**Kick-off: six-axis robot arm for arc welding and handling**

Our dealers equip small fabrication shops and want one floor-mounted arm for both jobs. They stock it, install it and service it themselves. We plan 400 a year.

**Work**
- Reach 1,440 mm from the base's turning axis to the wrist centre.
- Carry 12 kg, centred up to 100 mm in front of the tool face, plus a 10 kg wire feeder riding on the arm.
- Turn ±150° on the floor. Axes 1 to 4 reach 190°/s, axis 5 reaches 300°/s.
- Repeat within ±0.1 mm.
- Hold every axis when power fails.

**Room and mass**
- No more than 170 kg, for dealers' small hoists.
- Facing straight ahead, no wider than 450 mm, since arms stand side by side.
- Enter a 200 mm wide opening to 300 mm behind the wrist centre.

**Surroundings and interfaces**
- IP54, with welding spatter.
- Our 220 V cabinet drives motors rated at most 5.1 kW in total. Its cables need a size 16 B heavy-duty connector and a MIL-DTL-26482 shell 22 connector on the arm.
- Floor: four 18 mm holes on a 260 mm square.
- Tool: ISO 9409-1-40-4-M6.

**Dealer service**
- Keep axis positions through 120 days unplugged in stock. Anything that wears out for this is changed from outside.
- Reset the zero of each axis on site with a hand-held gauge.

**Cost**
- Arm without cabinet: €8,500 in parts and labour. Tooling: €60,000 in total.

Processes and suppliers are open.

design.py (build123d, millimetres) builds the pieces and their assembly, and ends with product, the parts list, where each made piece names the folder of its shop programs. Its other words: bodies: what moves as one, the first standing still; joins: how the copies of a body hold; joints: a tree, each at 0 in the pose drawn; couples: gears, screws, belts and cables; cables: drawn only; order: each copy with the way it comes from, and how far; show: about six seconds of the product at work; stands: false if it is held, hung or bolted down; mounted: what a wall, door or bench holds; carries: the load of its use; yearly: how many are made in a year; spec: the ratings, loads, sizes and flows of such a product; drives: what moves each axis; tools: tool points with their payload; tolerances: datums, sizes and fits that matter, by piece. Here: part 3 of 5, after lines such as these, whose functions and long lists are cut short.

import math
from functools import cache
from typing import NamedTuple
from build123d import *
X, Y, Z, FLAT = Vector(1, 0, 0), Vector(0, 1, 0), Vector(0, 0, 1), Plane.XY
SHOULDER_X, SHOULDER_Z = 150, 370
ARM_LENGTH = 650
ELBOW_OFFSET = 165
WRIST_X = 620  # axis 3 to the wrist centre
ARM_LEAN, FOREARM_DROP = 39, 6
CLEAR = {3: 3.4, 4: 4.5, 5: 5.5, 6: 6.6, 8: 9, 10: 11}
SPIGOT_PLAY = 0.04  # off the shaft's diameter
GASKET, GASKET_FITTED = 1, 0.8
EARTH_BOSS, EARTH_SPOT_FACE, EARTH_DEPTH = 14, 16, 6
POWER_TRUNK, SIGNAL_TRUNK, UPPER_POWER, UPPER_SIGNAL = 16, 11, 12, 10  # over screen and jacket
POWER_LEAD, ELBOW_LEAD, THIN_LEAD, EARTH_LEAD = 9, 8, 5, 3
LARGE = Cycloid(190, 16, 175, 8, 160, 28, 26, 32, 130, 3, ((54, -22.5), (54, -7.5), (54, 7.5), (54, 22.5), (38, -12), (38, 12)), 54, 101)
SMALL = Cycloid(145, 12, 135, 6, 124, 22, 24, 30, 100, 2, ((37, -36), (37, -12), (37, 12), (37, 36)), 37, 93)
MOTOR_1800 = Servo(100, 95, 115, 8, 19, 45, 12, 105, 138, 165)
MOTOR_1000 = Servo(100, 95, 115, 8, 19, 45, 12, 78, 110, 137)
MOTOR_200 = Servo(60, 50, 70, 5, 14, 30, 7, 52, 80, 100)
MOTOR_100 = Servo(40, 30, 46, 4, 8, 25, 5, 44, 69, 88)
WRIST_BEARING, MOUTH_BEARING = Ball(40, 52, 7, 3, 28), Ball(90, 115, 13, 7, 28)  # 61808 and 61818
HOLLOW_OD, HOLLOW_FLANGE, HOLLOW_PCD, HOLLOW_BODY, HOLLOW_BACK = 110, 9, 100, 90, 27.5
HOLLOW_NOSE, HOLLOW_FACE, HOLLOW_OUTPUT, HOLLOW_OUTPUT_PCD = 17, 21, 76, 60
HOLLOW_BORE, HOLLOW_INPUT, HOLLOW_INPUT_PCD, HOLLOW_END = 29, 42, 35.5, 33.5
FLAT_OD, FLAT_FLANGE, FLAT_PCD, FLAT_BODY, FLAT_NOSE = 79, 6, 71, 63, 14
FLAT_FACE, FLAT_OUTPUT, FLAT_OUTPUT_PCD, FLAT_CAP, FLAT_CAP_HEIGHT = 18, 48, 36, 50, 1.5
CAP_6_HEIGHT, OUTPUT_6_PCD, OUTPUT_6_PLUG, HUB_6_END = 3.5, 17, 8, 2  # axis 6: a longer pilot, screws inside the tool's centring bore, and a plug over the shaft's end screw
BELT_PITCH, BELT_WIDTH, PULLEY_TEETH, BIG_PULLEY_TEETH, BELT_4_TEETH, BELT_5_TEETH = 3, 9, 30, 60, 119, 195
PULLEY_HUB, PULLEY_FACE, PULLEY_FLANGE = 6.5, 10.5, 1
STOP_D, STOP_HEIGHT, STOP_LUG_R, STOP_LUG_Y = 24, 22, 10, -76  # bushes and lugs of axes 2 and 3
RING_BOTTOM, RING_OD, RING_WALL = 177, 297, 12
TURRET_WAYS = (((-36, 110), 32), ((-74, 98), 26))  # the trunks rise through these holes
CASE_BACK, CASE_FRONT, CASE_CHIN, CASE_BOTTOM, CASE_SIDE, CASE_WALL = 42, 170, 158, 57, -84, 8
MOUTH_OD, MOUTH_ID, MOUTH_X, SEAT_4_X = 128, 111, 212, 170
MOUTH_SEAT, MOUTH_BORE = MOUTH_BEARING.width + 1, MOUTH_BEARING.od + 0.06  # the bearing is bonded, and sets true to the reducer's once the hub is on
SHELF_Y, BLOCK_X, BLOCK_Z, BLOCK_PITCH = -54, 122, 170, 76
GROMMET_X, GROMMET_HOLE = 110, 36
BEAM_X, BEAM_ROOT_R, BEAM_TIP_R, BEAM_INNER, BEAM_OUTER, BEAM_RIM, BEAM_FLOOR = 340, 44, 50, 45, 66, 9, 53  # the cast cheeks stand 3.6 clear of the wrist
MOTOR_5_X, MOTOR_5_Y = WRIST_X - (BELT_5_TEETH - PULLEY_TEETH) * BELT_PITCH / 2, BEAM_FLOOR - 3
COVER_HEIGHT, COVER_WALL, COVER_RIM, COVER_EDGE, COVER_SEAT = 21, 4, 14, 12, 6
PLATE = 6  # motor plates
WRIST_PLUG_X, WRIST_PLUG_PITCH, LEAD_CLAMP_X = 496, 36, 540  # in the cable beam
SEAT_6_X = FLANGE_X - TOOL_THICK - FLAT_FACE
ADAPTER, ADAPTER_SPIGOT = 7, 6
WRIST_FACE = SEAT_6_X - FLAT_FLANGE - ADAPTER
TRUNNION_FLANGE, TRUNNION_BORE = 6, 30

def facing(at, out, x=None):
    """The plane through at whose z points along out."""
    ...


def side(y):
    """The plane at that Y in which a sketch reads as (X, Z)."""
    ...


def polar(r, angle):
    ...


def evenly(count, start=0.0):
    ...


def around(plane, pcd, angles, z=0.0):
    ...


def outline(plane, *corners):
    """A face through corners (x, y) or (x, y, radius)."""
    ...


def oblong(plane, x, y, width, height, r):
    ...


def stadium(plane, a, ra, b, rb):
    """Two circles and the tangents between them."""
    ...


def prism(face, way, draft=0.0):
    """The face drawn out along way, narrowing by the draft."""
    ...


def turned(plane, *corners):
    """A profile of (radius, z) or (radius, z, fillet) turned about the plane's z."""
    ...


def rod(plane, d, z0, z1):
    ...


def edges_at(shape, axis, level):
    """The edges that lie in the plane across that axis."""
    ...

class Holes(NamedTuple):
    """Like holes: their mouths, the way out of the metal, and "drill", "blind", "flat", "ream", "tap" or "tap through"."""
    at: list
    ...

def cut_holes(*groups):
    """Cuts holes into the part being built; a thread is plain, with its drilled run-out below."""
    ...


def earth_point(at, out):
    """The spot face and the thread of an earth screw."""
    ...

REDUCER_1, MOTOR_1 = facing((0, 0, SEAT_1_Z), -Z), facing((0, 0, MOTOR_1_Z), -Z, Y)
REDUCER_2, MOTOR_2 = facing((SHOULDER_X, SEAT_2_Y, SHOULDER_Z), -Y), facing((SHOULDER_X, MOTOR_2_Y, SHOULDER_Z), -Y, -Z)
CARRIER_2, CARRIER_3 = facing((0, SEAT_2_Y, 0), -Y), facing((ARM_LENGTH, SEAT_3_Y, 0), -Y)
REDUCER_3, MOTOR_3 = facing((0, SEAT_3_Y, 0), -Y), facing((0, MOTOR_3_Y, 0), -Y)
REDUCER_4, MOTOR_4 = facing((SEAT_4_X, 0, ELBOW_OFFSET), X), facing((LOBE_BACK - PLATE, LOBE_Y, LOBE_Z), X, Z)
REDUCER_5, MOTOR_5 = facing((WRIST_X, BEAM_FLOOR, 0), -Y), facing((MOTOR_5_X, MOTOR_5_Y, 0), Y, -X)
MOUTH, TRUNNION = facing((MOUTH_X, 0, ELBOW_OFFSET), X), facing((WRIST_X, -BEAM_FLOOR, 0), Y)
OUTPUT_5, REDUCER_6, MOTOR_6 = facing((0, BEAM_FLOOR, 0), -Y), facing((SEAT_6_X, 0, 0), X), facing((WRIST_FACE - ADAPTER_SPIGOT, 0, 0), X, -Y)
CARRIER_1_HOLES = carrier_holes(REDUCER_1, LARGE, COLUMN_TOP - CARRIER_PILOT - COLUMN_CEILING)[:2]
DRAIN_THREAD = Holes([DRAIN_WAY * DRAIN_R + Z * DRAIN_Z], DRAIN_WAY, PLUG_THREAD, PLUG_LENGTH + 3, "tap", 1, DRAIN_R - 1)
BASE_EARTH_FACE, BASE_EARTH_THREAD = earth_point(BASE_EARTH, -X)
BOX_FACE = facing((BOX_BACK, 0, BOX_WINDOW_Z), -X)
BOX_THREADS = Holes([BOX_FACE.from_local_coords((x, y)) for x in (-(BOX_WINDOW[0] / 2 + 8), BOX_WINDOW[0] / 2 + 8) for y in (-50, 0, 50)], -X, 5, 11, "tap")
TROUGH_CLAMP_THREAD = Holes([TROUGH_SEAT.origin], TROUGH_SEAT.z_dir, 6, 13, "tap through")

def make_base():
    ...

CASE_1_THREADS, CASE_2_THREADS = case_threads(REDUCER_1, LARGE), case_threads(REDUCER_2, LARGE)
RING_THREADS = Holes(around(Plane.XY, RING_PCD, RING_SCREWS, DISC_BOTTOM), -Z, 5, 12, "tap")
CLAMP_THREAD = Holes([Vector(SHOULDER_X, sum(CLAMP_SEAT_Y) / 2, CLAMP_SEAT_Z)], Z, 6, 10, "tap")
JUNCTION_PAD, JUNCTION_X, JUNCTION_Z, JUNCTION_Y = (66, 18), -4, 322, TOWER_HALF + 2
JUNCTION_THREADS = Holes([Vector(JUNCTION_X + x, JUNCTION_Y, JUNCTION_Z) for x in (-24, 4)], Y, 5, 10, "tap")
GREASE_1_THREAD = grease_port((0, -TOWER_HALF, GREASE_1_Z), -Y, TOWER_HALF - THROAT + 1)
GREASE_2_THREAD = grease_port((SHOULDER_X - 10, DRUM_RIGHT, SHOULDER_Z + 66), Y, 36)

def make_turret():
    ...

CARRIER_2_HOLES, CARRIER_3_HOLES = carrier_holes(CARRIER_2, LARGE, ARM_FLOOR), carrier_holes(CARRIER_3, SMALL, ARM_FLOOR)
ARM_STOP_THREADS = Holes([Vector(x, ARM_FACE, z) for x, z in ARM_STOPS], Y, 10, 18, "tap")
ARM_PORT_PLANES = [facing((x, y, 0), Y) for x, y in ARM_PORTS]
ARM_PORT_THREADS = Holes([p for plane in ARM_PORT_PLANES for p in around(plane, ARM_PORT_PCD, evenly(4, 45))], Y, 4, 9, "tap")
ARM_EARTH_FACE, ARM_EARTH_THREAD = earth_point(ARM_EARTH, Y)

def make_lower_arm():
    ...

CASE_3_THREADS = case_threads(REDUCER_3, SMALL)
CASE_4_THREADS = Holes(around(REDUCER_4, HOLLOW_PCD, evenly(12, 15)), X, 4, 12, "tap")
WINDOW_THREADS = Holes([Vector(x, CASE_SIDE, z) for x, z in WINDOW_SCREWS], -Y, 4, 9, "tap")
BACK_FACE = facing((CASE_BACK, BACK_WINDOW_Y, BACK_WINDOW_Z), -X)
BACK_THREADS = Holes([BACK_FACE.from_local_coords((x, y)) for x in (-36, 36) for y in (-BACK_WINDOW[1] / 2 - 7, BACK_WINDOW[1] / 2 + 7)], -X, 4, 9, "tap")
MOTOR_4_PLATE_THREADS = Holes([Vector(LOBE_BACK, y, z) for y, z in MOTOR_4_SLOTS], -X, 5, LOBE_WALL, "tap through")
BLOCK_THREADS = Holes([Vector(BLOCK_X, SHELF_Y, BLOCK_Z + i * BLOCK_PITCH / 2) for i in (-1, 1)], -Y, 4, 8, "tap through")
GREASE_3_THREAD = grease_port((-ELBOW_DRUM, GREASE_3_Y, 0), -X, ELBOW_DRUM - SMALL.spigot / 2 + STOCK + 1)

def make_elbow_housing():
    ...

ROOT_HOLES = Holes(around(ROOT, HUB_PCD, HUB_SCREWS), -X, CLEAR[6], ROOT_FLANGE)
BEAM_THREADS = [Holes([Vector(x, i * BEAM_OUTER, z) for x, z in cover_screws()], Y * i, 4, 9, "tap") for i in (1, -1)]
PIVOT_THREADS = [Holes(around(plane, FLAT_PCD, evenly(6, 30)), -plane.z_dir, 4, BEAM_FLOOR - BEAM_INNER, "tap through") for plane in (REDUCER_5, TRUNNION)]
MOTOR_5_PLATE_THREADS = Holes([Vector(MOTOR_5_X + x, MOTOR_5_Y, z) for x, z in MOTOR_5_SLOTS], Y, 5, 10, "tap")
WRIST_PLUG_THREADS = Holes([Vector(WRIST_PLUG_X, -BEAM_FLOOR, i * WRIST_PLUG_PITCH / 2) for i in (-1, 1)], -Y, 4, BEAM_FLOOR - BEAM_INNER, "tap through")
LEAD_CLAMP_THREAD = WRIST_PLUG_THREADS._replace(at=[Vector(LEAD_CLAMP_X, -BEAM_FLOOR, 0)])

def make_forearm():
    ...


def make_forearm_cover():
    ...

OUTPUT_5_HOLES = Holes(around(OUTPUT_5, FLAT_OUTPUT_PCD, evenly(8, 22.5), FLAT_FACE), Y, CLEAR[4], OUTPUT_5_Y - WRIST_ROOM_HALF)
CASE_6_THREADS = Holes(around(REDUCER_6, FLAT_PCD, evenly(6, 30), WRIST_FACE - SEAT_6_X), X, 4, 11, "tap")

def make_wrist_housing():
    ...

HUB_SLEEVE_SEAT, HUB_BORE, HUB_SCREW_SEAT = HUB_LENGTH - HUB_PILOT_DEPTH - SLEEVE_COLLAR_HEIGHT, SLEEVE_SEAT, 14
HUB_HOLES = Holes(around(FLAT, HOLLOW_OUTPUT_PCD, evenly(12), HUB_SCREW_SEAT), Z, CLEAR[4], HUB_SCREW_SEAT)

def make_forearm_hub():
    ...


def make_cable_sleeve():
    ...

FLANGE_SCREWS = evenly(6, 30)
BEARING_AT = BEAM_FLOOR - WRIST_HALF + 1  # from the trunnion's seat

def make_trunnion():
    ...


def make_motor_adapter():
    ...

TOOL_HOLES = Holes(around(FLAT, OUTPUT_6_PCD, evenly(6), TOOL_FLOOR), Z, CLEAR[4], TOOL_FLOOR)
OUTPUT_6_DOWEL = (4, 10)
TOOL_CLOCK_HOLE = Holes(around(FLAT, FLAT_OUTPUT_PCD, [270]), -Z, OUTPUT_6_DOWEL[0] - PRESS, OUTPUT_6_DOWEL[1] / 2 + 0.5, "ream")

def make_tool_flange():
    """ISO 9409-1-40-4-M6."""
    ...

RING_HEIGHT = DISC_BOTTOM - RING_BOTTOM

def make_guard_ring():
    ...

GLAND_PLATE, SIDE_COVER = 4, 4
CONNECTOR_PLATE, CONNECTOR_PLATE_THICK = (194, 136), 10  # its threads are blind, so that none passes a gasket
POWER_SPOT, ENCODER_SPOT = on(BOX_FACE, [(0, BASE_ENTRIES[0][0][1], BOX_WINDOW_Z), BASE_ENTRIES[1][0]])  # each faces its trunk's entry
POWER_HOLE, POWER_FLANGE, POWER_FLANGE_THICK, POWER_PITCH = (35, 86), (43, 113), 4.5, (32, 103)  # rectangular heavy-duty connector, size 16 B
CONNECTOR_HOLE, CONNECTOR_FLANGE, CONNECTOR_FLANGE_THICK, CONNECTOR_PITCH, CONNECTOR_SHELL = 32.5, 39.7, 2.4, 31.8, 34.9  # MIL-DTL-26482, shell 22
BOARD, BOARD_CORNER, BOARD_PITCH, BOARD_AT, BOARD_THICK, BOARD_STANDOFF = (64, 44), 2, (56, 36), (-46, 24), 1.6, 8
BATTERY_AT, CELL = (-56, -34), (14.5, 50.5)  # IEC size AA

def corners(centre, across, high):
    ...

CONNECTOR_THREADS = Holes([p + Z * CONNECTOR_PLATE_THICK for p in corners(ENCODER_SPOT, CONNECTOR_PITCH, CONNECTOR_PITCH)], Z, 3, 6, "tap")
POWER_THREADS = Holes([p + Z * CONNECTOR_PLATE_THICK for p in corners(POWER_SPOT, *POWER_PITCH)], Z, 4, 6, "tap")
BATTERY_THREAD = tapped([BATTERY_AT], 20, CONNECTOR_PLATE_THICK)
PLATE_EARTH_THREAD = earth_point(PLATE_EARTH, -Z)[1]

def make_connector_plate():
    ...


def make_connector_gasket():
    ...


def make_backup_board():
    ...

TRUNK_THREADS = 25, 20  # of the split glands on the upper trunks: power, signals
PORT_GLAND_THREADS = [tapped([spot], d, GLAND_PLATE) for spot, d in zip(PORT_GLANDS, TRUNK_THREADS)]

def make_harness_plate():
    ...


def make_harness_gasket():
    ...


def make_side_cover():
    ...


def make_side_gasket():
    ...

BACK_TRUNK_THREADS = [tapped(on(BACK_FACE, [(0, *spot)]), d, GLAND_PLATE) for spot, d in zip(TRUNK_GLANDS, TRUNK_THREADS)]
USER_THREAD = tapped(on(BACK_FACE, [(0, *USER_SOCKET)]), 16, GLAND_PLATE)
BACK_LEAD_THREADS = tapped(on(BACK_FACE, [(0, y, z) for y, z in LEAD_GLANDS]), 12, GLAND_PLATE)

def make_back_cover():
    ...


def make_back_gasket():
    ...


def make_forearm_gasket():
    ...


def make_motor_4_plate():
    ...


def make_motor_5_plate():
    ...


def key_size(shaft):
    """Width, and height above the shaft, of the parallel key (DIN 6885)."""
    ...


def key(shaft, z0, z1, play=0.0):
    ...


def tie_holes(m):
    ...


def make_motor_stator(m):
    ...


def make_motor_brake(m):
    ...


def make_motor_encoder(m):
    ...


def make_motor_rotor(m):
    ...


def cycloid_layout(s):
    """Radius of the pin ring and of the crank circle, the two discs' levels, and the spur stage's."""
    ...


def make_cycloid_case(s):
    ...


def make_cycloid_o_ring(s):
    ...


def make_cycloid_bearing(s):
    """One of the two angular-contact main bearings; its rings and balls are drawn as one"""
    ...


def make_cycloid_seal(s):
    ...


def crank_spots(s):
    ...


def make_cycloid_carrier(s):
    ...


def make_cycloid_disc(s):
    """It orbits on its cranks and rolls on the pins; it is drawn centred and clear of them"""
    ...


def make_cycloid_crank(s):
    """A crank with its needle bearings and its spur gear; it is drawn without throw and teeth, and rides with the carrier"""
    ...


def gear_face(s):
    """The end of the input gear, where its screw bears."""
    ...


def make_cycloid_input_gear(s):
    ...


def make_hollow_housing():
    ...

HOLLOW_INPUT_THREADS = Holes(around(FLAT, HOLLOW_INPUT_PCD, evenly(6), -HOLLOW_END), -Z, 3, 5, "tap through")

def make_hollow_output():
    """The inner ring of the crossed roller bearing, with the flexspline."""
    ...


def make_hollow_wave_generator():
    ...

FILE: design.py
FLAT_WEB = 7  # of the output, under its face
OUTPUT_5_THREADS = Holes(around(FLAT, FLAT_OUTPUT_PCD, evenly(8, 22.5), FLAT_FACE), Z, 4, FLAT_WEB, "tap through")
OUTPUT_6_THREADS = Holes(around(FLAT, OUTPUT_6_PCD, evenly(6), FLAT_FACE), Z, 4, FLAT_WEB, "tap through"), Holes([Z * FLAT_FACE], Z, OUTPUT_6_PLUG, FLAT_WEB, "tap through", 1)
OUTPUT_6_DOWEL_HOLE = Holes([p + Z * FLAT_FACE for p in TOOL_CLOCK_HOLE.at], Z, OUTPUT_6_DOWEL[0], TOOL_CLOCK_HOLE.depth, "flat")
SHAFT_6_TIP = MOTOR_6.origin.X + MOTOR_100.reach - SEAT_6_X


def make_flat_housing(cap_height):
    r, cap, back = (FLAT_BODY - SPIGOT_PLAY) / 2, (FLAT_CAP - SPIGOT_PLAY) / 2, -FLAT_FLANGE - cap_height
    with BuildPart() as housing:
        add(turned(FLAT, (8.1, back), (cap, back), (cap, -FLAT_FLANGE), (FLAT_OD / 2, -FLAT_FLANGE), (FLAT_OD / 2, 0), (r, 0), (r, FLAT_NOSE - 0.6), (r - 0.6, FLAT_NOSE),
                   (FLAT_OUTPUT / 2 + 0.03, FLAT_NOSE), (FLAT_OUTPUT / 2 + 0.03, 6), (25.6, 6), (25.6, -4), (8.1, -4)))
        cut_holes(Holes(around(FLAT, FLAT_PCD, FLANGE_SCREWS), Z, CLEAR[4], FLAT_FLANGE))
    return housing.part


def make_flat_output(*holes):
    """The inner ring of the crossed roller bearing, with the flexspline."""
    r, web = (FLAT_OUTPUT - SPIGOT_PLAY) / 2, FLAT_FACE - FLAT_WEB
    with BuildPart() as output:
        add(turned(FLAT, (0, FLAT_FACE), (r - 0.5, FLAT_FACE), (r, FLAT_FACE - 0.5), (r, 5.9), (25.4, 5.9), (25.4, -3.5), (24.6, -3.5), (24.6, 4.9), (22, 4.9), (22, web), (0, web)))
        cut_holes(*holes)
    return output.part


def make_flat_wave_generator(shaft):
    """With an input shaft of its own, or with a blind hub that a screw draws onto the end of the motor's."""
    back = -FLAT_FLANGE - (FLAT_CAP_HEIGHT if shaft else CAP_6_HEIGHT)
    with BuildPart() as generator:
        add([rod(FLAT, 48.8, -3, 4), rod(FLAT, 16, back, SHAFT_6_TIP + HUB_6_END)])
        if shaft:
            end = BEAM_FLOOR - MOTOR_5_Y - MOTOR_200.reach
            add([rod(FLAT, MOTOR_200.shaft, back, end), key(MOTOR_200.shaft, end + 1, end + 18)])
        else:
            add([rod(FLAT, MOTOR_100.shaft + 0.03, back, SHAFT_6_TIP), key(MOTOR_100.shaft, back, SHAFT_6_TIP, 0.2), rod(FLAT, CLEAR[3], 0, FLAT_FACE)], mode=Mode.SUBTRACT)
    return generator.part


# ---------------------------------------------------------------- Thin section bearings, in the elbow's mouth and on the idle side of axis 5
def ball_pitch(b):
    return (b.bore + b.od) / 2


def bearing_ring(b, bore, outer):
    """A ring with the balls' groove."""
    with BuildPart() as ring:
        with BuildSketch(Plane.XZ):
            with Locations(((bore + outer) / 4, b.width / 2)):
                Rectangle((outer - bore) / 2, b.width)
            chamfer(vertices(), b.width * 0.04)
            with Locations((ball_pitch(b) / 2, b.width / 2)):
                Circle(b.ball * 0.52, mode=Mode.SUBTRACT)
        revolve(axis=Axis.Z)
    return ring.part


def make_bearing_outer_ring(b):
    return bearing_ring(b, ball_pitch(b) + b.ball * 0.6, b.od)


def make_bearing_inner_ring(b):
    return bearing_ring(b, b.bore, ball_pitch(b) - b.ball * 0.6)


def make_bearing_balls(b):
    with BuildPart() as balls:
        with BuildSketch(Plane.XZ):  # the cage, open towards the bottom
            with Locations((ball_pitch(b) / 2, b.width / 2 + b.ball * 0.2)):
                Rectangle(b.ball * 0.35, b.ball * 0.8)
        revolve(axis=Axis.Z)
        with Locations((0, 0, b.width / 2)):
            with PolarLocations(ball_pitch(b) / 2, b.count):
                Sphere(b.ball / 2)
    return balls.part


# ---------------------------------------------------------------- Belt drives
PULLEY_LENGTH = PULLEY_HUB + 2 * PULLEY_FLANGE + PULLEY_FACE
BELT_LEVEL = MOTOR_200.reach - PULLEY_FLANGE - PULLEY_FACE / 2  # from the motor's flange
BELT_LAND, BELT_BACK, BELT_TOOTH = 0.381, 0.8, ((-1, 0), (-0.6, 0.9), (0, 1.15), (0.6, 0.9), (1, 0))
SET_SCREW_X = MOTOR_200.shaft / 2 + key_size(MOTOR_200.shaft)[1]


def pitch_radius(teeth):
    return teeth * BELT_PITCH / (2 * math.pi)


def toothed_rim(teeth, flanges=2):
    """The toothed face of a pulley with its flanges, from Z = 0."""
    r = pitch_radius(teeth) - BELT_LAND
    with BuildPart() as rim:
        with BuildSketch(FLAT.offset(PULLEY_FLANGE)):
            Circle(r)
            with PolarLocations(r - 0.25, teeth):
                Circle(1.05, mode=Mode.SUBTRACT)
        extrude(amount=PULLEY_FACE)
        add([rod(FLAT, 2 * r + 4, z, z + PULLEY_FLANGE) for z in (0, PULLEY_FLANGE + PULLEY_FACE)[:flanges]])
    return rim.part


def make_pulley(flanges):
    """That of motor 4 has no outer flange, so that it slides into the belt's loop."""
    with BuildPart() as pulley:
        add([Pos(0, 0, PULLEY_HUB) * toothed_rim(PULLEY_TEETH, flanges), rod(FLAT, 28, 0, PULLEY_HUB)])
        add([rod(FLAT, MOTOR_200.shaft, 0, PULLEY_LENGTH), key(MOTOR_200.shaft, 0, PULLEY_LENGTH, 0.3), rod(facing((0, 0, PULLEY_HUB / 2), X), 4, 0, 15)], mode=Mode.SUBTRACT)
    return pulley.part


BIG_PULLEY_SEAT = 12


def make_big_pulley():
    with BuildPart() as pulley:
        add([toothed_rim(BIG_PULLEY_TEETH), rod(FLAT, 50, BIG_PULLEY_SEAT, BIG_PULLEY_SEAT + 3)])
        add([rod(FLAT, HOLLOW_BORE, 0, 20), rod(FLAT, HOLLOW_INPUT, BIG_PULLEY_SEAT, 20)], mode=Mode.SUBTRACT)
        cut_holes(Holes(around(FLAT, HOLLOW_INPUT_PCD, evenly(6)), -Z, CLEAR[3], BIG_PULLEY_SEAT))
    return pulley.part


def make_belt(driven, span):
    """The motor's pulley stands at the origin, the driven one at X = span; teeth are drawn on the free runs only"""
    r1, r2 = pitch_radius(PULLEY_TEETH), pitch_radius(driven)
    slope = math.asin((r2 - r1) / span)
    out, along, run = Vector(-math.sin(slope), math.cos(slope)), Vector(math.cos(slope), math.sin(slope)), span * math.cos(slope)
    tooth = lambda s, flip: outline(FLAT, *((p.X, flip * p.Y) for p in (out * (r1 - BELT_LAND - h + 0.1 * (h == 0)) + along * (s + u) for u, h in BELT_TOOTH)))
    with BuildPart() as belt:
        with BuildSketch():
            add(stadium(FLAT, (0, 0), r1 + BELT_BACK, (span, 0), r2 + BELT_BACK))
            add(stadium(FLAT, (0, 0), r1 - BELT_LAND, (span, 0), r2 - BELT_LAND), mode=Mode.SUBTRACT)
            add([tooth(10 + n * BELT_PITCH, flip) for flip in (1, -1) for n in range(int((run - 18) / BELT_PITCH))])
        extrude(amount=BELT_WIDTH / 2, both=True)
    return belt.part


# ---------------------------------------------------------------- Fasteners and fittings
@cache
def make_screw(standard, d, length):
    """ISO 4762 socket cap, ISO 7380 button head or ISO 4026 set screw."""
    with BuildPart() as screw:
        shank = [(0, -length), (d * 0.39, -length), (d / 2, min(0.12 * d, 0.6) - length), (d / 2, 0)]
        r, high, across = {3: (2.75, 3, 2.5), 4: (3.5, 4, 3), 5: (4.25, 5, 4), 6: (5, 6, 5), 8: (6.5, 8, 6), 10: (8, 10, 8)}[d]
        head = [(r, 0), (r, 0.9 * high), (0.9 * r, high)]
        if standard == "ISO7380":
            r, high, across = 0.95 * d, 0.55 * d, 0.62 * d
            head = [(r, 0), (r, 0.15 * high), (0.9 * r, 0.4 * high), (0.41 * r, high)]
        if standard == "ISO4026":
            head, high, across = [], 0, d / 2
        add(turned(FLAT, *shank, *head, (0, high)))
        with BuildSketch(FLAT.offset(high)):
            RegularPolygon(across / 2, 6, major_radius=False)
        extrude(amount=-0.55 * (high or d), mode=Mode.SUBTRACT)
    return screw.part


@cache
def make_dowel(d, length):
    with BuildPart() as dowel:
        Cylinder(d / 2, length, align=(Align.CENTER, Align.CENTER, Align.MIN))
        chamfer(dowel.edges().filter_by(GeomType.CIRCLE), d / 10)
    return dowel.part


CARRIER_DOWEL, DIAMOND_HEAD, DIAMOND_LENGTH, DIAMOND_LAND, DIAMOND_WAIST = (8, 20), 7.95, 10.5, 2, 6


def make_diamond_pin():
    """The spigot centres a link on its carrier; this pin only clocks it, and its head is relieved along X, toward the axis."""
    r, land = DIAMOND_HEAD / 2, DIAMOND_LAND / 2
    with BuildPart() as pin:
        add(make_dowel(*CARRIER_DOWEL))
        with BuildSketch(mode=Mode.PRIVATE) as head:
            Polygon((land, -r), (DIAMOND_WAIST / 2, 0), (land, r), (-land, r), (-DIAMOND_WAIST / 2, 0), (-land, -r), align=None)
            Circle(r, mode=Mode.INTERSECT)
        with BuildSketch():
            Circle(CARRIER_DOWEL[0])
            add(head.sketch, mode=Mode.SUBTRACT)
        extrude(amount=DIAMOND_LENGTH, mode=Mode.SUBTRACT)
    return pin.part


def make_taper_plug(d, length):
    """It seals in its thread, whose taper of 1:16 is drawn parallel"""
    with BuildPart() as plug:
        Cylinder(d / 2, length, align=(Align.CENTER, Align.CENTER, Align.MAX))
        chamfer(plug.edges().filter_by(GeomType.CIRCLE), 0.6)
        with BuildSketch():
            RegularPolygon(d / 4, 6, major_radius=False)
        extrude(amount=-length / 2, mode=Mode.SUBTRACT)
    return plug.part


def make_o_ring(bore, cord):
    with BuildPart() as ring:
        Torus((bore + cord) / 2, cord / 2)
    return ring.part


EARTH_WASHER, TERMINAL_THICK, TERMINAL_END = 0.8, 0.8, (18.3, 0, 2)


def make_earth_washer():
    """Its teeth, which bite through to the metal, are drawn as a plain ring"""
    with BuildPart() as washer:
        with BuildSketch():
            Circle(4)
            Circle(2.15, mode=Mode.SUBTRACT)
        extrude(amount=EARTH_WASHER)
    return washer.part


def make_earth_terminal():
    """Ring and sleeve are drawn as one"""
    barrel = facing(TERMINAL_END, -X)
    with BuildPart() as terminal:
        with BuildSketch():
            Circle(4.25)
            Rectangle(7.6, 3.4, align=(Align.MIN, Align.CENTER))
            Circle(2.15, mode=Mode.SUBTRACT)
        extrude(amount=TERMINAL_THICK)
        add([rod(barrel, 4.9, 0, 10.5), rod(barrel, 4, 10.5, 11.3)])
        add(rod(barrel, 3, 0, 6), mode=Mode.SUBTRACT)
    return terminal.part


STOP_SEAT = 12


def make_stop_bush():
    with BuildPart() as bush:
        add(turned(FLAT, (5.25, 0), (STOP_D / 2, 0), (STOP_D / 2, STOP_HEIGHT, 1.5), (8.5, STOP_HEIGHT), (8.5, STOP_SEAT), (5.25, STOP_SEAT)))
    return bush.part


# Length of the thread, across flats, height, thinnest and thickest cable. From M20 up they are split, and close round a finished trunk
GLANDS = {12: (6, 14, 19, 3, 6.5), 16: (6, 18, 21, 6, 10), 20: (7, 24, 24, 8, 11), 25: (8, 29, 26, 10, 14), 32: (8, 37, 30, 14, 18)}


@cache
def make_gland(thread):
    """Body, seal and dome nut are drawn as one, with the bore of the thickest cable"""
    length, across, height, _, bore = GLANDS[thread]
    with BuildPart() as gland:
        add(turned(FLAT, (0, -length), (thread / 2, -length), (thread / 2, height - 2), (thread / 2 - 1.5, height), (0, height)))
        for z, high in ((0, 5), (7.5, thread * 0.5)):
            with BuildSketch(FLAT.offset(z)):
                RegularPolygon(across / 2, 6, major_radius=False)
            extrude(amount=high)
        add(rod(FLAT, bore, -length, height), mode=Mode.SUBTRACT)
    return gland.part


CONNECTOR_FRONT, CONNECTOR_BACK = 16.5, 11


def connector_flange(hole):
    with BuildSketch() as flange:
        RectangleRounded(CONNECTOR_FLANGE, CONNECTOR_FLANGE, 4)
        with GridLocations(CONNECTOR_PITCH, CONNECTOR_PITCH, 2, 2):
            Circle(hole / 2, mode=Mode.SUBTRACT)
    return flange.sketch


def make_connector():
    """Only some of its pins are drawn"""
    with BuildPart() as connector:
        extrude(connector_flange(3.2), amount=CONNECTOR_FLANGE_THICK)
        add([rod(FLAT, CONNECTOR_SHELL, CONNECTOR_FLANGE_THICK, CONNECTOR_FRONT), rod(FLAT, CONNECTOR_HOLE - 0.8, 0, -CONNECTOR_BACK)])
        add([rod(facing((0, 0, CONNECTOR_FRONT - 4), Vector(*polar(1, a)), Z), 2, 16, CONNECTOR_SHELL / 2 + 1.3) for a in evenly(3)])  # bayonet pins
        add(rod(FLAT, 30, CONNECTOR_FRONT, 4).cut(Solid.make_box(3, 3, 20, Plane((13, -1.5, 2)))), mode=Mode.SUBTRACT)  # mouth with its key
        with Locations((0, 0, 8)), HexLocations(2, 4, 4):
            Cylinder(0.8, 8)
    return connector.part


def make_connector_seal():
    with BuildPart() as seal:
        extrude(connector_flange(3.2), amount=GASKET)
        add(rod(FLAT, CONNECTOR_HOLE, 0, GASKET), mode=Mode.SUBTRACT)
    return seal.part


def power_flange():
    with BuildSketch() as flange:
        RectangleRounded(*POWER_FLANGE, 4)
        with GridLocations(*POWER_PITCH, 2, 2):
            Circle(CLEAR[4] / 2, mode=Mode.SUBTRACT)
    return flange.sketch


def make_power_connector():
    """The levers of the cable's hood catch its four pegs."""
    (wide, long), high, floor = POWER_HOLE, 27, 10
    with BuildPart() as connector:
        extrude(power_flange(), amount=POWER_FLANGE_THICK)
        add([prism(oblong(FLAT, 0, 0, POWER_FLANGE[0], long + 7, 6), Z * high), prism(oblong(FLAT, 0, 0, wide - 1, long - 1, 1), Z * -CONNECTOR_BACK)])
        add([rod(facing((0, i * long / 4, high - 10), X), 6, -POWER_FLANGE[0] / 2 - 4, POWER_FLANGE[0] / 2 + 4) for i in (-1, 1)])
        add(prism(oblong(FLAT.offset(floor), 0, 0, wide, long - 2, 3), Z * high), mode=Mode.SUBTRACT)
        with Locations((0, long / 4, floor + 5)), GridLocations(10, 12, 3, 3):
            Cylinder(2, 10)
        with Locations((0, -long / 4, floor + 4)), GridLocations(6, 6, 4, 6):
            Cylinder(0.8, 8)
    return connector.part


def make_power_seal():
    with BuildPart() as seal:
        extrude(power_flange(), amount=GASKET)
        add(prism(oblong(FLAT, 0, 0, *POWER_HOLE, 1), Z * GASKET), mode=Mode.SUBTRACT)
    return seal.part


USER_SOCKET_BACK = 9


def make_user_socket():
    """IEC 61076-2-101, M12, A-coded."""
    with BuildPart() as socket_body:
        with BuildSketch():
            RegularPolygon(9.5, 6, major_radius=False)
        extrude(amount=4)
        add([rod(FLAT, USER_THREAD.d, 0, -USER_SOCKET_BACK), rod(FLAT, 14.5, 4, 13)])
        add(rod(FLAT, 12, 5, 13).cut(rod(FLAT, 8.2, 5, 13)), mode=Mode.SUBTRACT)
        with Locations((0, 0, 13)), PolarLocations(2.7, 7):
            Cylinder(0.45, 10, mode=Mode.SUBTRACT)
    return socket_body.part


def make_standoff():
    with BuildPart() as standoff:
        with BuildSketch():
            RegularPolygon(2.75, 6, major_radius=False)
        extrude(amount=BOARD_STANDOFF)
        add(rod(FLAT, 3, 0, -4))
        add(rod(FLAT, 3, BOARD_STANDOFF, BOARD_STANDOFF - 6), mode=Mode.SUBTRACT)
    return standoff.part


HOLDER_COLLAR, HOLDER_NECK, CELL_FLOOR, HOLDER_END = 3, 8, -39, -42  # from the plate's outer face


def make_battery_holder():
    """The cell is changed from outside; the spring contact is left out"""
    thread, bore = BATTERY_THREAD.d / 2, CELL[0] / 2 + 0.25
    with BuildPart() as holder:
        add(turned(FLAT, (0, HOLDER_END), (thread - 1, HOLDER_END), (thread - 1, -CONNECTOR_PLATE_THICK), (thread, -CONNECTOR_PLATE_THICK), (thread, 0), (13, 0), (13, HOLDER_COLLAR),
                   (thread, HOLDER_COLLAR), (thread, HOLDER_NECK), (bore, HOLDER_NECK), (bore, CELL_FLOOR), (0, CELL_FLOOR)))
    return holder.part


BATTERY_CAP_THREAD = Holes([Z * HOLDER_COLLAR], -Z, BATTERY_THREAD.d, HOLDER_NECK - HOLDER_COLLAR + 1.5, "tap through")


def make_battery_cap():
    contact = CELL_FLOOR + CELL[1]
    with BuildPart() as cap:
        add(turned(FLAT, (0, HOLDER_COLLAR), (12.5, HOLDER_COLLAR), (12.5, contact + 4, 1.5), (0, contact + 4)))
        add([rod(FLAT, CELL[0] + 0.5, 0, contact), prism(oblong(FLAT.offset(contact + 2.5), 0, 0, 16, 2, 0.5), Z * 2)], mode=Mode.SUBTRACT)
        cut_holes(BATTERY_CAP_THREAD)
    return cap.part


def make_battery():
    with BuildPart() as cell:
        add(rod(FLAT, CELL[0], CELL_FLOOR, CELL_FLOOR + CELL[1]))
    return cell.part


# The junction box and what is in it stand in the turret's coordinates
JUNCTION_ENDS, JUNCTION_LEVELS, JUNCTION_DEEP, JUNCTION_WALL, JUNCTION_LID, JUNCTION_SEAT = (-100, 20), (292, 372), 58, 4, 8, 8
JUNCTION_RIM = JUNCTION_Y + JUNCTION_DEEP
JUNCTION_MIDDLE, JUNCTION_SIZE = [sum(pair) / 2 for pair in (JUNCTION_ENDS, JUNCTION_LEVELS)], [b - a for a, b in (JUNCTION_ENDS, JUNCTION_LEVELS)]
JUNCTION_BLOCK = 94, 40, 44  # long, high and deep, with its plugs
JUNCTION_EARTH = Vector(-60, JUNCTION_Y + 12, 362)  # on a boss in the box's floor, above the block
JUNCTION_EARTH_THREAD = earth_point(JUNCTION_EARTH, Y)[1]


def junction_entry(thread, out, a, b):
    """A gland's thread in the top or the bottom at (X, Y), or in an end at (Y, Z)."""
    spot = (a, b, JUNCTION_LEVELS[out.Z > 0]) if out.Z else (JUNCTION_ENDS[out.X > 0], a, b)
    return Holes([Vector(spot)], out, thread, JUNCTION_WALL, "tap through")


JUNCTION_ENTRIES = {"power": junction_entry(32, -Z, *TURRET_WAYS[0][0]), "signal": junction_entry(25, -Z, *TURRET_WAYS[1][0]),
                    "upper power": junction_entry(TRUNK_THREADS[0], Z, -6, 112), "upper signal": junction_entry(TRUNK_THREADS[1], Z, -38, 114),
                    "motor 1": junction_entry(16, -X, 98, 342), "motor 2": junction_entry(16, X, 114, 318),
                    "encoder 1": junction_entry(12, Z, -78, 112), "encoder 2": junction_entry(12, X, 116, 342), "earth": junction_entry(12, X, 90, 348)}
LID_THREADS = Holes([Vector(p.X, JUNCTION_RIM, p.Y) for p in corners(JUNCTION_MIDDLE, *(size - 12 for size in JUNCTION_SIZE))], Y, 4, 10, "tap")


def junction_outline(y, inset=0.0):
    return oblong(side(y), *JUNCTION_MIDDLE, *(size - 2 * inset for size in JUNCTION_SIZE), 6 - inset)


def junction_room(y, deep):
    return prism(junction_outline(y, JUNCTION_WALL), Y * deep).cut(*(rod(facing(p, Y), 10, -JUNCTION_DEEP, JUNCTION_LID) for p in LID_THREADS.at))


def make_junction_box():
    with BuildPart() as box:
        add(prism(junction_outline(JUNCTION_Y), Y * JUNCTION_DEEP))
        add(junction_room(JUNCTION_Y + JUNCTION_WALL, JUNCTION_DEEP), mode=Mode.SUBTRACT)
        add(rod(facing(JUNCTION_EARTH, Y), EARTH_BOSS, 0, JUNCTION_Y - JUNCTION_EARTH.Y))
        cut_holes(*JUNCTION_ENTRIES.values(), LID_THREADS, JUNCTION_EARTH_THREAD, Holes(JUNCTION_THREADS.at, -Y, CLEAR[5], JUNCTION_WALL))
    return box.part


def make_junction_lid():
    """Its cord seal is left out"""
    with BuildPart() as lid:
        add(prism(junction_outline(JUNCTION_RIM), Y * JUNCTION_LID))
        fillet(edges_at(lid.part, Y, JUNCTION_RIM + JUNCTION_LID), 1.5)
        add(junction_room(JUNCTION_RIM, JUNCTION_LID - JUNCTION_WALL), mode=Mode.SUBTRACT)
        cut_holes(Holes(LID_THREADS.at, -Y, CLEAR[4], JUNCTION_LID))
    return lid.part

def make_junction_block():
    """The cores fan out from the glands to plugs that go in from the lid's side; they are drawn plugged in"""
    (long, high, deep), floor = JUNCTION_BLOCK, side(JUNCTION_Y + JUNCTION_WALL)
    with BuildPart() as block:
        add(prism(oblong(floor, *JUNCTION_MIDDLE, long, high, 2), Y * deep))
        with Locations(floor.offset(-deep)), Locations(tuple(JUNCTION_MIDDLE)):
            with GridLocations(long / 6, 0, 5, 1):
                Box(1, high, 16, mode=Mode.SUBTRACT)
            Box(long, 1, 16, mode=Mode.SUBTRACT)
        cut_holes(Holes([p + Y * JUNCTION_SEAT for p in JUNCTION_THREADS.at], -Y, 9.5, deep), Holes(JUNCTION_THREADS.at, -Y, CLEAR[5], JUNCTION_SEAT))
    return block.part


BLOCK, BLOCK_EAR = (38, 64, 26), 4
WRIST_BLOCK, WRIST_BLOCK_LEADS = (36, 26, 18), 7
BUNDLE = [(i * 3.2, j * 3.2) for i in (1, -1) for j in (1, -1)]  # the four wrist leads, side by side
BLOCK_GRIP, BLOCK_GRIP_AT = (8, 16, 14), (ELBOW_OFFSET - BLOCK_Z, 8)  # the clamp of the wrist leads


def plug_block(size, pitch, plugs):
    """Two rows of sockets between two ears; the plugs are drawn plugged in"""
    with BuildPart() as block:
        with BuildSketch():
            SlotCenterToCenter(pitch, 11, rotation=90)
            with GridLocations(0, pitch, 1, 2):
                Circle(CLEAR[4] / 2, mode=Mode.SUBTRACT)
        extrude(amount=BLOCK_EAR)
        add(prism(oblong(FLAT, 0, 0, *size[:2], 2), Z * size[2]))
        with Locations((0, 0, size[2])):
            with GridLocations(0, size[1] / plugs, 1, plugs - 1):
                Box(size[0], 1, 4, mode=Mode.SUBTRACT)
            Box(1, size[1], 4, mode=Mode.SUBTRACT)
    return block.part


def make_connector_block():
    long, wide, high = BLOCK_GRIP
    grip = facing((-BLOCK[0] / 2, *BLOCK_GRIP_AT), -X)
    with BuildPart() as block:
        add([plug_block(BLOCK, BLOCK_PITCH, 4), prism(oblong(grip, 0, 0, wide, high, 2), X * -long)])
        add([rod(grip.shift_origin(grip.from_local_coords(spot)), THIN_LEAD, 0, long) for spot in BUNDLE], mode=Mode.SUBTRACT)
    return block.part


def make_wrist_block():
    return plug_block(WRIST_BLOCK, WRIST_PLUG_PITCH, 2)


GROMMET_LEADS = ((-7, ELBOW_LEAD), (7, THIN_LEAD))
BUSH_PRESS, BUSH_COLLAR, WRIST_BUSH_Y = 0.6, 3, -32


def make_grommet():
    """It is slit to each lead, and goes round them behind their plugs; the slits are left out"""
    r, wall = GROMMET_HOLE / 2, CASE_WALL + 3
    with BuildPart() as grommet:
        add(turned(FLAT, (0, 3), (r + 4, 3), (r + 4, 0), (r + 1, 0), (r + 1, -wall), (r + 2.5, -wall), (r - 1, -wall - 3), (0, -wall - 3)))
        add([rod(FLAT.shift_origin((0, y, 0)), d, 3, -wall - 3) for y, d in GROMMET_LEADS], mode=Mode.SUBTRACT)
    return grommet.part


def make_cable_bush(hole, length, d, spots=((0, 0),), collar=BUSH_COLLAR):
    """Pressed into its hole, it grips the leads; the slit to each is left out"""
    r = (hole + BUSH_PRESS) / 2
    with BuildPart() as bush:
        add(turned(FLAT, (0, 0), (r, 0), (r, 1 - length), (r - 1, -length), (0, -length)))
        if collar:
            add(rod(FLAT, hole + 2 * collar, 0, collar))
        add([rod(FLAT.shift_origin(spot), d, collar, -length) for spot in spots], mode=Mode.SUBTRACT)
    return bush.part


class Clamp(NamedTuple):
    """A block clamp with one screw in its middle; cables: each one's place along it, and its diameter."""
    long: float
    wide: float
    high: float
    screw: int
    cables: tuple


# On the shoulder drum, on the column and in the cable beam
HARNESS_CLAMP = Clamp(52, 18, 18, 6, ((12, UPPER_POWER), (-12, UPPER_SIGNAL), (-22, EARTH_LEAD)))
TROUGH_CLAMP = Clamp(56, 22, 24, 6, ((-16, POWER_TRUNK), (12, SIGNAL_TRUNK)))
LEAD_CLAMP = Clamp(26, 12, 18, 4, ((WRIST_BLOCK_LEADS, THIN_LEAD), (-WRIST_BLOCK_LEADS, THIN_LEAD)))


def make_clamp(c):
    """Its two halves, which the screw draws onto the cables, are drawn as one"""
    with BuildPart() as clamp:
        add(prism(oblong(FLAT, 0, 0, c.long, c.wide, 3), Z * c.high))
        add([rod(facing((x, 0, c.high / 2), Y), d, -c.wide, c.wide) for x, d in c.cables] + [rod(FLAT, CLEAR[c.screw], 0, c.high)], mode=Mode.SUBTRACT)
    return clamp.part


# ---------------------------------------------------------------- The links in the pose
FLOOR = Rot(0, 0, -90)
ARM = FLOOR * Pos(SHOULDER_X, 0, SHOULDER_Z) * Rot(0, -90 - ARM_LEAN, 0)
ELBOW = ARM * Pos(ARM_LENGTH, 0, 0) * Rot(0, 90 + ARM_LEAN + FOREARM_DROP, 0)
FOREARM = ELBOW * Pos(0, 0, ELBOW_OFFSET)
WRIST = FOREARM * Pos(WRIST_X, 0, 0)


def at(link, plane, z=0.0, turn=0.0):
    return link * plane.location * Pos(0, 0, z) * Rot(0, 0, turn)


def mouths(link, holes, above=0.0):
    """Places for what goes into these holes, that far above their mouths."""
    return [at(link, facing(p, holes.out), above) for p in holes.at]


def backs(link, holes):
    """Places for what goes into these holes from their far ends."""
    return [at(link, facing(Vector(p) - holes.out * holes.depth, -holes.out)) for p in holes.at]


def under_flange(link, plane, motor):
    return [at(link, facing(p, -plane.z_dir)) for p in around(plane, motor.pcd, evenly(4, 45), -motor.flange)]


def turned_like(plane, other):
    return facing(plane.origin, plane.z_dir, other.x_dir)


CYCLOIDS = ((FLOOR, REDUCER_1, FLOOR, REDUCER_1, MOTOR_1), (FLOOR, REDUCER_2, ARM, CARRIER_2, MOTOR_2), (ELBOW, REDUCER_3, ARM, CARRIER_3, MOTOR_3))
CASES = [at(link, plane) for link, plane, *_ in CYCLOIDS]
CARRIERS = [at(link, plane) for _, _, link, plane, _ in CYCLOIDS]
INPUT_GEARS = [at(link, turned_like(plane, motor)) for link, plane, _, _, motor in CYCLOIDS]
MOTORS = [at(FLOOR, MOTOR_1), at(FLOOR, MOTOR_2), at(ELBOW, MOTOR_3), at(ELBOW, MOTOR_4), at(FOREARM, MOTOR_5), at(WRIST, MOTOR_6)]
HUB = at(FOREARM, facing((SEAT_4_X + HOLLOW_FACE, 0, 0), X))
ADAPTER_AT, TOOL = at(WRIST, facing((WRIST_FACE, 0, 0), X)), at(WRIST, REDUCER_6, FLAT_FACE)
BASE_PLATE, BACK_PLATE = at(FLOOR, BOX_FACE, GASKET_FITTED), at(ELBOW, BACK_FACE, GASKET_FITTED)
PORT_PLATES = [at(ARM, plane, GASKET_FITTED) for plane in ARM_PORT_PLANES]
POWER_PLACE, ENCODER_PLACE = (BASE_PLATE * Pos(p + Z * CONNECTOR_PLATE_THICK) for p in (POWER_SPOT, ENCODER_SPOT))
INSIDE = Rot(0, 180, 0)
BOARD_PLACE = BASE_PLATE * Pos(*BOARD_AT) * INSIDE * Pos(0, 0, BOARD_STANDOFF)
BATTERY_PLACE = mouths(BASE_PLATE, BATTERY_THREAD)[0]
MOUTH_BEARING_AT, WRIST_BEARING_AT = at(ELBOW, MOUTH, -MOUTH_SEAT), at(FOREARM, TRUNNION, BEARING_AT)
GENERATOR_6 = at(WRIST, turned_like(REDUCER_6, MOTOR_6))
GLAND_THREADS = [*((FLOOR, holes) for holes in JUNCTION_ENTRIES.values()), *((place, holes) for place in PORT_PLATES for holes in PORT_GLAND_THREADS), *((BACK_PLATE, holes) for holes in (*BACK_TRUNK_THREADS, BACK_LEAD_THREADS))]
GLAND_PLACES = {d: [place for link, holes in GLAND_THREADS if holes.d == d for place in mouths(link, holes)] for d in GLANDS}
PULLEYS = [at(ELBOW, MOTOR_4, MOTOR_200.reach - PULLEY_LENGTH), at(FOREARM, MOTOR_5, MOTOR_200.reach - PULLEY_LENGTH), at(FOREARM, facing((WRIST_X, MOTOR_5_Y, 0), Y), MOTOR_200.reach - PULLEY_LENGTH)]
BIG_PULLEY = at(ELBOW, REDUCER_4, -HOLLOW_END - BIG_PULLEY_SEAT)
STOPS = mouths(ARM, ARM_STOP_THREADS)
PLUGS = mouths(FLOOR, DRAIN_THREAD) + mouths(FLOOR, GREASE_1_THREAD) + mouths(FLOOR, GREASE_2_THREAD) + backs(ARM, CARRIER_2_HOLES[2]) + backs(ARM, CARRIER_3_HOLES[2]) + mouths(ELBOW, GREASE_3_THREAD)
EARTHS = [mouths(link, hole)[0] * Rot(0, 0, turn) for link, hole, turn in ((FLOOR, BASE_EARTH_THREAD, 0), (BASE_PLATE, PLATE_EARTH_THREAD, 0), (ARM, ARM_EARTH_THREAD, 90), (FLOOR, JUNCTION_EARTH_THREAD, 0))]
EARTH_HEADS = [place * Pos(0, 0, EARTH_WASHER + TERMINAL_THICK) for place in EARTHS]
COVER_TURNS = (Rot(0, 0, 0), Rot(180, 0, 0))
# A serrated washer under each screw of a cover bites through its paint, and earths it to its link
COVER_SEATS = {"Harness plate": ("lower arm", mouths(ARM, ARM_PORT_THREADS, GASKET_FITTED + GLAND_PLATE)),
               "Side cover": ("elbow", mouths(ELBOW, WINDOW_THREADS, GASKET_FITTED + SIDE_COVER)),
               "Back cover": ("elbow", mouths(ELBOW, BACK_THREADS, GASKET_FITTED + GLAND_PLATE)),
               "Belt cover": ("forearm", mouths(FOREARM, BEAM_THREADS[0], GASKET_FITTED + COVER_SEAT)),
               "Cable cover": ("forearm", mouths(FOREARM, BEAM_THREADS[1], GASKET_FITTED + COVER_SEAT)),
               "Junction lid": ("turret", mouths(FLOOR, LID_THREADS, JUNCTION_LID))}


def on_washers(cover):
    body, seats = COVER_SEATS[cover]
    return body, [place * Pos(0, 0, EARTH_WASHER) for place in seats]


def set_screw(pulley):
    return [pulley * facing((SET_SCREW_X + 5, 0, PULLEY_HUB / 2), X).location]


def bearing_places(place, size):
    k, _, _, discs, _ = cycloid_layout(size)
    return [place * Pos(0, 0, z) for z in (discs[1][1] + 0.8, 2 * k - size.back)]


def disc_places(place, size):
    return [place * Pos(0, 0, level[0]) for level in cycloid_layout(size)[3]]


def crank_places(place, size):
    return [place * Pos(*p) for p in crank_spots(size)]


# Each set of screws: its size, the body that it is part of, and where its heads bear.
# Cap screws are of class 12.9; all but the earth and cover screws go in with a locking compound, which also seals the threads that run through a wall.
SCREWS = {
    "Carrier 1 screw": ("ISO4762 M8x30", "base", backs(FLOOR, CARRIER_1_HOLES[0])),
    "Connector plate screw": ("ISO7380 M5x20", "base", mouths(FLOOR, BOX_THREADS, GASKET_FITTED + CONNECTOR_PLATE_THICK)),
    "Connector screw": ("ISO4762 M3x8", "base", mouths(BASE_PLATE, CONNECTOR_THREADS, GASKET_FITTED + CONNECTOR_FLANGE_THICK)),
    "Power connector screw": ("ISO4762 M4x10", "base", mouths(BASE_PLATE, POWER_THREADS, GASKET_FITTED + POWER_FLANGE_THICK)),
    "Base earth screw": ("ISO4762 M4x6", "base", EARTH_HEADS[:1]),
    "Plate earth screw": ("ISO4762 M4x6", "base", EARTH_HEADS[1:2]),
    "Board screw": ("ISO4762 M3x6", "base", [BOARD_PLACE * Pos(p + Z * BOARD_THICK) for p in corners((0, 0), *BOARD_PITCH)]),
    "Trough clamp screw": ("ISO4762 M6x35", "base", mouths(FLOOR, TROUGH_CLAMP_THREAD, TROUGH_CLAMP.high)),
    "Case 1 screw": ("ISO4762 M8x30", "turret", mouths(FLOOR, CASE_1_THREADS, LARGE.flange)),
    "Case 2 screw": ("ISO4762 M8x30", "turret", mouths(FLOOR, CASE_2_THREADS, LARGE.flange)),
    "Motor 1 screw": ("ISO4762 M8x25", "turret", under_flange(FLOOR, MOTOR_1, MOTOR_1800)),
    "Motor 2 screw": ("ISO4762 M8x25", "turret", under_flange(FLOOR, MOTOR_2, MOTOR_1800)),
    "Gear 1 screw": ("ISO4762 M6x40", "rotor 1", [INPUT_GEARS[0] * Pos(0, 0, gear_face(LARGE))]),
    "Gear 2 screw": ("ISO4762 M6x40", "rotor 2", [INPUT_GEARS[1] * Pos(0, 0, gear_face(LARGE))]),
    "Gear 3 screw": ("ISO4762 M6x40", "rotor 3", [INPUT_GEARS[2] * Pos(0, 0, gear_face(SMALL))]),
    "Guard ring screw": ("ISO7380 M5x35", "turret", mouths(FLOOR, RING_THREADS, RING_HEIGHT)),
    "Junction box screw": ("ISO4762 M5x16", "turret", mouths(FLOOR, JUNCTION_THREADS, JUNCTION_SEAT)),
    "Junction earth screw": ("ISO4762 M4x6", "turret", EARTH_HEADS[3:]),
    "Junction lid screw": ("ISO4762 M4x16", *on_washers("Junction lid")),
    "Harness clamp screw": ("ISO4762 M6x25", "turret", mouths(FLOOR, CLAMP_THREAD, HARNESS_CLAMP.high)),
    "Carrier 2 screw": ("ISO4762 M8x30", "lower arm", backs(ARM, CARRIER_2_HOLES[0])),
    "Carrier 3 screw": ("ISO4762 M8x30", "lower arm", backs(ARM, CARRIER_3_HOLES[0])),
    "Arm stop screw": ("ISO4762 M10x25", "lower arm", [place * Pos(0, 0, STOP_SEAT) for place in STOPS]),
    "Arm earth screw": ("ISO4762 M4x6", "lower arm", EARTH_HEADS[2:3]),
    "Harness plate screw": ("ISO7380 M4x12", *on_washers("Harness plate")),
    "Case 3 screw": ("ISO4762 M6x25", "elbow", mouths(ELBOW, CASE_3_THREADS, SMALL.flange)),
    "Motor 3 screw": ("ISO4762 M8x25", "elbow", under_flange(ELBOW, MOTOR_3, MOTOR_1000)),
    "Case 4 screw": ("ISO4762 M4x20", "elbow", mouths(ELBOW, CASE_4_THREADS, HOLLOW_FLANGE)),
    "Motor 4 screw": ("ISO4762 M5x12", "elbow", under_flange(ELBOW, MOTOR_4, MOTOR_200)),
    "Motor 4 plate screw": ("ISO4762 M5x16", "elbow", mouths(ELBOW, MOTOR_4_PLATE_THREADS, PLATE)),
    "Connector block screw": ("ISO4762 M4x12", "elbow", mouths(ELBOW, BLOCK_THREADS, BLOCK_EAR)),
    "Side cover screw": ("ISO7380 M4x12", *on_washers("Side cover")),
    "Back cover screw": ("ISO7380 M4x12", *on_washers("Back cover")),
    "Big pulley screw": ("ISO4762 M3x16", "generator 4", mouths(at(ELBOW, REDUCER_4), HOLLOW_INPUT_THREADS, BIG_PULLEY_SEAT)),
    "Motor 4 set screw": ("ISO4026 M4x5", "rotor 4", set_screw(PULLEYS[0])),
    "Motor 5 set screw": ("ISO4026 M4x5", "rotor 5", set_screw(PULLEYS[1])),
    "Reducer 5 set screw": ("ISO4026 M4x5", "generator 5", set_screw(PULLEYS[2])),
    "Hub screw": ("ISO4762 M4x20", "forearm", mouths(HUB, HUB_HOLES)),
    "Forearm screw": ("ISO4762 M6x22", "forearm", backs(FOREARM, ROOT_HOLES)),
    "Case 5 screw": ("ISO4762 M4x14", "forearm", mouths(FOREARM, PIVOT_THREADS[0], FLAT_FLANGE)),
    "Trunnion screw": ("ISO4762 M4x14", "forearm", mouths(FOREARM, PIVOT_THREADS[1], TRUNNION_FLANGE)),
    "Motor 5 screw": ("ISO4762 M5x12", "forearm", under_flange(FOREARM, MOTOR_5, MOTOR_200)),
    "Motor 5 plate screw": ("ISO4762 M5x14", "forearm", mouths(FOREARM, MOTOR_5_PLATE_THREADS, PLATE)),
    "Belt cover screw": ("ISO4762 M4x14", *on_washers("Belt cover")),
    "Cable cover screw": ("ISO4762 M4x14", *on_washers("Cable cover")),
    "Wrist block screw": ("ISO4762 M4x12", "forearm", mouths(FOREARM, WRIST_PLUG_THREADS, BLOCK_EAR)),
    "Lead clamp screw": ("ISO4762 M4x25", "forearm", mouths(FOREARM, LEAD_CLAMP_THREAD, LEAD_CLAMP.high)),
    "Output 5 screw": ("ISO4762 M4x16", "wrist", backs(WRIST, OUTPUT_5_HOLES)),
    "Motor 6 screw": ("ISO4762 M4x12", "wrist", under_flange(WRIST, MOTOR_6, MOTOR_100)),
    "Case 6 screw": ("ISO4762 M4x22", "wrist", mouths(WRIST, CASE_6_THREADS, ADAPTER + FLAT_FLANGE)),
    "Generator 6 screw": ("ISO4762 M3x8", "rotor 6", [GENERATOR_6 * Pos(0, 0, SHAFT_6_TIP + HUB_6_END)]),
    "Tool flange screw": ("ISO4762 M4x10", "flange", mouths(TOOL, TOOL_HOLES)),
}


def screws(name):
    size, _, places = SCREWS[name]
    standard, thread = size.split(" M")
    return [place * make_screw(standard, *map(int, thread.split("x"))) for place in places]


def copies(piece, places):
    return [place * piece for place in places]


if __name__ == "__main__":
    assembly = Compound(children=[
        FLOOR * make_base(),  # Base-1
        FLOOR * make_turret(),  # Turret-1
        FLOOR * Pos(0, 0, RING_BOTTOM) * make_guard_ring(),  # Guard ring-1
        ARM * make_lower_arm(),  # Lower arm-1
        ELBOW * make_elbow_housing(),  # Elbow housing-1
        HUB * make_forearm_hub(),  # Forearm hub-1
        HUB * Pos(0, 0, HUB_SLEEVE_SEAT) * make_cable_sleeve(),  # Cable sleeve-1
        FOREARM * make_forearm(),  # Forearm-1
        *copies(make_forearm_cover(), [FOREARM * turn for turn in COVER_TURNS]),  # Forearm cover
        *copies(make_forearm_gasket(), [at(FOREARM * turn, facing((0, BEAM_OUTER, 0), Y)) for turn in COVER_TURNS]),  # Forearm gasket
        WRIST * make_wrist_housing(),  # Wrist housing-1
        at(FOREARM, TRUNNION) * make_trunnion(),  # Trunnion-1
        ADAPTER_AT * make_motor_adapter(),  # Motor adapter-1
        TOOL * make_tool_flange(),  # Tool flange-1
        MOTORS[3] * make_motor_4_plate(),  # Motor 4 plate-1
        MOTORS[4] * make_motor_5_plate(),  # Motor 5 plate-1
        BASE_PLATE * make_connector_plate(),  # Connector plate-1
        at(FLOOR, BOX_FACE) * make_connector_gasket(),  # Connector gasket-1
        BOARD_PLACE * make_backup_board(),  # Backup board-1
        *copies(make_harness_plate(), PORT_PLATES),  # Harness plate
        *copies(make_harness_gasket(), [at(ARM, plane) for plane in ARM_PORT_PLANES]),  # Harness gasket
        at(ELBOW, side(CASE_SIDE), GASKET_FITTED) * make_side_cover(),  # Side cover-1
        at(ELBOW, side(CASE_SIDE)) * make_side_gasket(),  # Side gasket-1
        BACK_PLATE * make_back_cover(),  # Back cover-1
        at(ELBOW, BACK_FACE) * make_back_gasket(),  # Back gasket-1
        *copies(make_motor_stator(MOTOR_1800), MOTORS[:2]),  # Large motor stator
        *copies(make_motor_brake(MOTOR_1800), MOTORS[:2]),  # Large motor brake
        *copies(make_motor_encoder(MOTOR_1800), MOTORS[:2]),  # Large motor encoder
        *copies(make_motor_rotor(MOTOR_1800), MOTORS[:2]),  # Large motor rotor
        *copies(make_screw("ISO4762", 4, 12), [p for place in MOTORS[:2] for p in mouths(place, tie_holes(MOTOR_1800))]),  # Large motor tie screw
        MOTORS[2] * make_motor_stator(MOTOR_1000),  # Elbow motor stator-1
        MOTORS[2] * make_motor_brake(MOTOR_1000),  # Elbow motor brake-1
        MOTORS[2] * make_motor_encoder(MOTOR_1000),  # Elbow motor encoder-1
        MOTORS[2] * make_motor_rotor(MOTOR_1000),  # Elbow motor rotor-1
        *copies(make_screw("ISO4762", 4, 12), mouths(MOTORS[2], tie_holes(MOTOR_1000))),  # Elbow motor tie screw
        *copies(make_motor_stator(MOTOR_200), MOTORS[3:5]),  # Small motor stator
        *copies(make_motor_brake(MOTOR_200), MOTORS[3:5]),  # Small motor brake
        *copies(make_motor_encoder(MOTOR_200), MOTORS[3:5]),  # Small motor encoder
        *copies(make_motor_rotor(MOTOR_200), MOTORS[3:5]),  # Small motor rotor
        MOTORS[5] * make_motor_stator(MOTOR_100),  # Wrist motor stator-1
        MOTORS[5] * make_motor_brake(MOTOR_100),  # Wrist motor brake-1
        MOTORS[5] * make_motor_encoder(MOTOR_100),  # Wrist motor encoder-1
        MOTORS[5] * make_motor_rotor(MOTOR_100),  # Wrist motor rotor-1
        *copies(make_cycloid_case(LARGE), CASES[:2]),  # Large reducer case
        *copies(make_cycloid_o_ring(LARGE), CASES[:2]),  # Large reducer O-ring
        *copies(make_cycloid_seal(LARGE), [place * Pos(0, 0, LARGE.nose) for place in CASES[:2]]),  # Large reducer seal
        *copies(make_cycloid_bearing(LARGE), [p for place in CASES[:2] for p in bearing_places(place, LARGE)]),  # Large reducer bearing
        *copies(make_cycloid_carrier(LARGE), CARRIERS[:2]),  # Large reducer carrier
        *copies(make_cycloid_disc(LARGE), [p for place in CARRIERS[:2] for p in disc_places(place, LARGE)]),  # Large reducer disc
        *copies(make_cycloid_crank(LARGE), [p for place in CARRIERS[:2] for p in crank_places(place, LARGE)]),  # Large reducer crank
        *copies(make_cycloid_input_gear(LARGE), INPUT_GEARS[:2]),  # Large reducer input gear
        CASES[2] * make_cycloid_case(SMALL),  # Elbow reducer case-1
        CASES[2] * make_cycloid_o_ring(SMALL),  # Elbow reducer O-ring-1
        CASES[2] * Pos(0, 0, SMALL.nose) * make_cycloid_seal(SMALL),  # Elbow reducer seal-1
        *copies(make_cycloid_bearing(SMALL), bearing_places(CASES[2], SMALL)),  # Elbow reducer bearing
        CARRIERS[2] * make_cycloid_carrier(SMALL),  # Elbow reducer carrier-1
        *copies(make_cycloid_disc(SMALL), disc_places(CARRIERS[2], SMALL)),  # Elbow reducer disc
        *copies(make_cycloid_crank(SMALL), crank_places(CARRIERS[2], SMALL)),  # Elbow reducer crank
        INPUT_GEARS[2] * make_cycloid_input_gear(SMALL),  # Elbow reducer input gear-1
        at(ELBOW, REDUCER_4) * make_hollow_housing(),  # Reducer 4 housing-1
        at(ELBOW, REDUCER_4) * make_hollow_output(),  # Reducer 4 flexspline-1
        at(ELBOW, REDUCER_4) * make_hollow_wave_generator(),  # Reducer 4 wave generator-1
        at(FOREARM, REDUCER_5) * make_flat_housing(FLAT_CAP_HEIGHT),  # Reducer 5 housing-1
        at(FOREARM, REDUCER_5) * make_flat_output(OUTPUT_5_THREADS),  # Reducer 5 flexspline-1
        at(FOREARM, REDUCER_5) * make_flat_wave_generator(True),  # Reducer 5 wave generator-1
        at(WRIST, REDUCER_6) * make_flat_housing(CAP_6_HEIGHT),  # Reducer 6 housing-1
        at(WRIST, REDUCER_6) * make_flat_output(*OUTPUT_6_THREADS, OUTPUT_6_DOWEL_HOLE),  # Reducer 6 flexspline-1
        GENERATOR_6 * make_flat_wave_generator(False),  # Reducer 6 wave generator-1
        MOUTH_BEARING_AT * make_bearing_inner_ring(MOUTH_BEARING),  # Mouth bearing inner ring-1
        MOUTH_BEARING_AT * make_bearing_balls(MOUTH_BEARING),  # Mouth bearing balls-1
        MOUTH_BEARING_AT * make_bearing_outer_ring(MOUTH_BEARING),  # Mouth bearing outer ring-1
        WRIST_BEARING_AT * make_bearing_inner_ring(WRIST_BEARING),  # Wrist bearing inner ring-1
        WRIST_BEARING_AT * make_bearing_balls(WRIST_BEARING),  # Wrist bearing balls-1
        WRIST_BEARING_AT * make_bearing_outer_ring(WRIST_BEARING),  # Wrist bearing outer ring-1
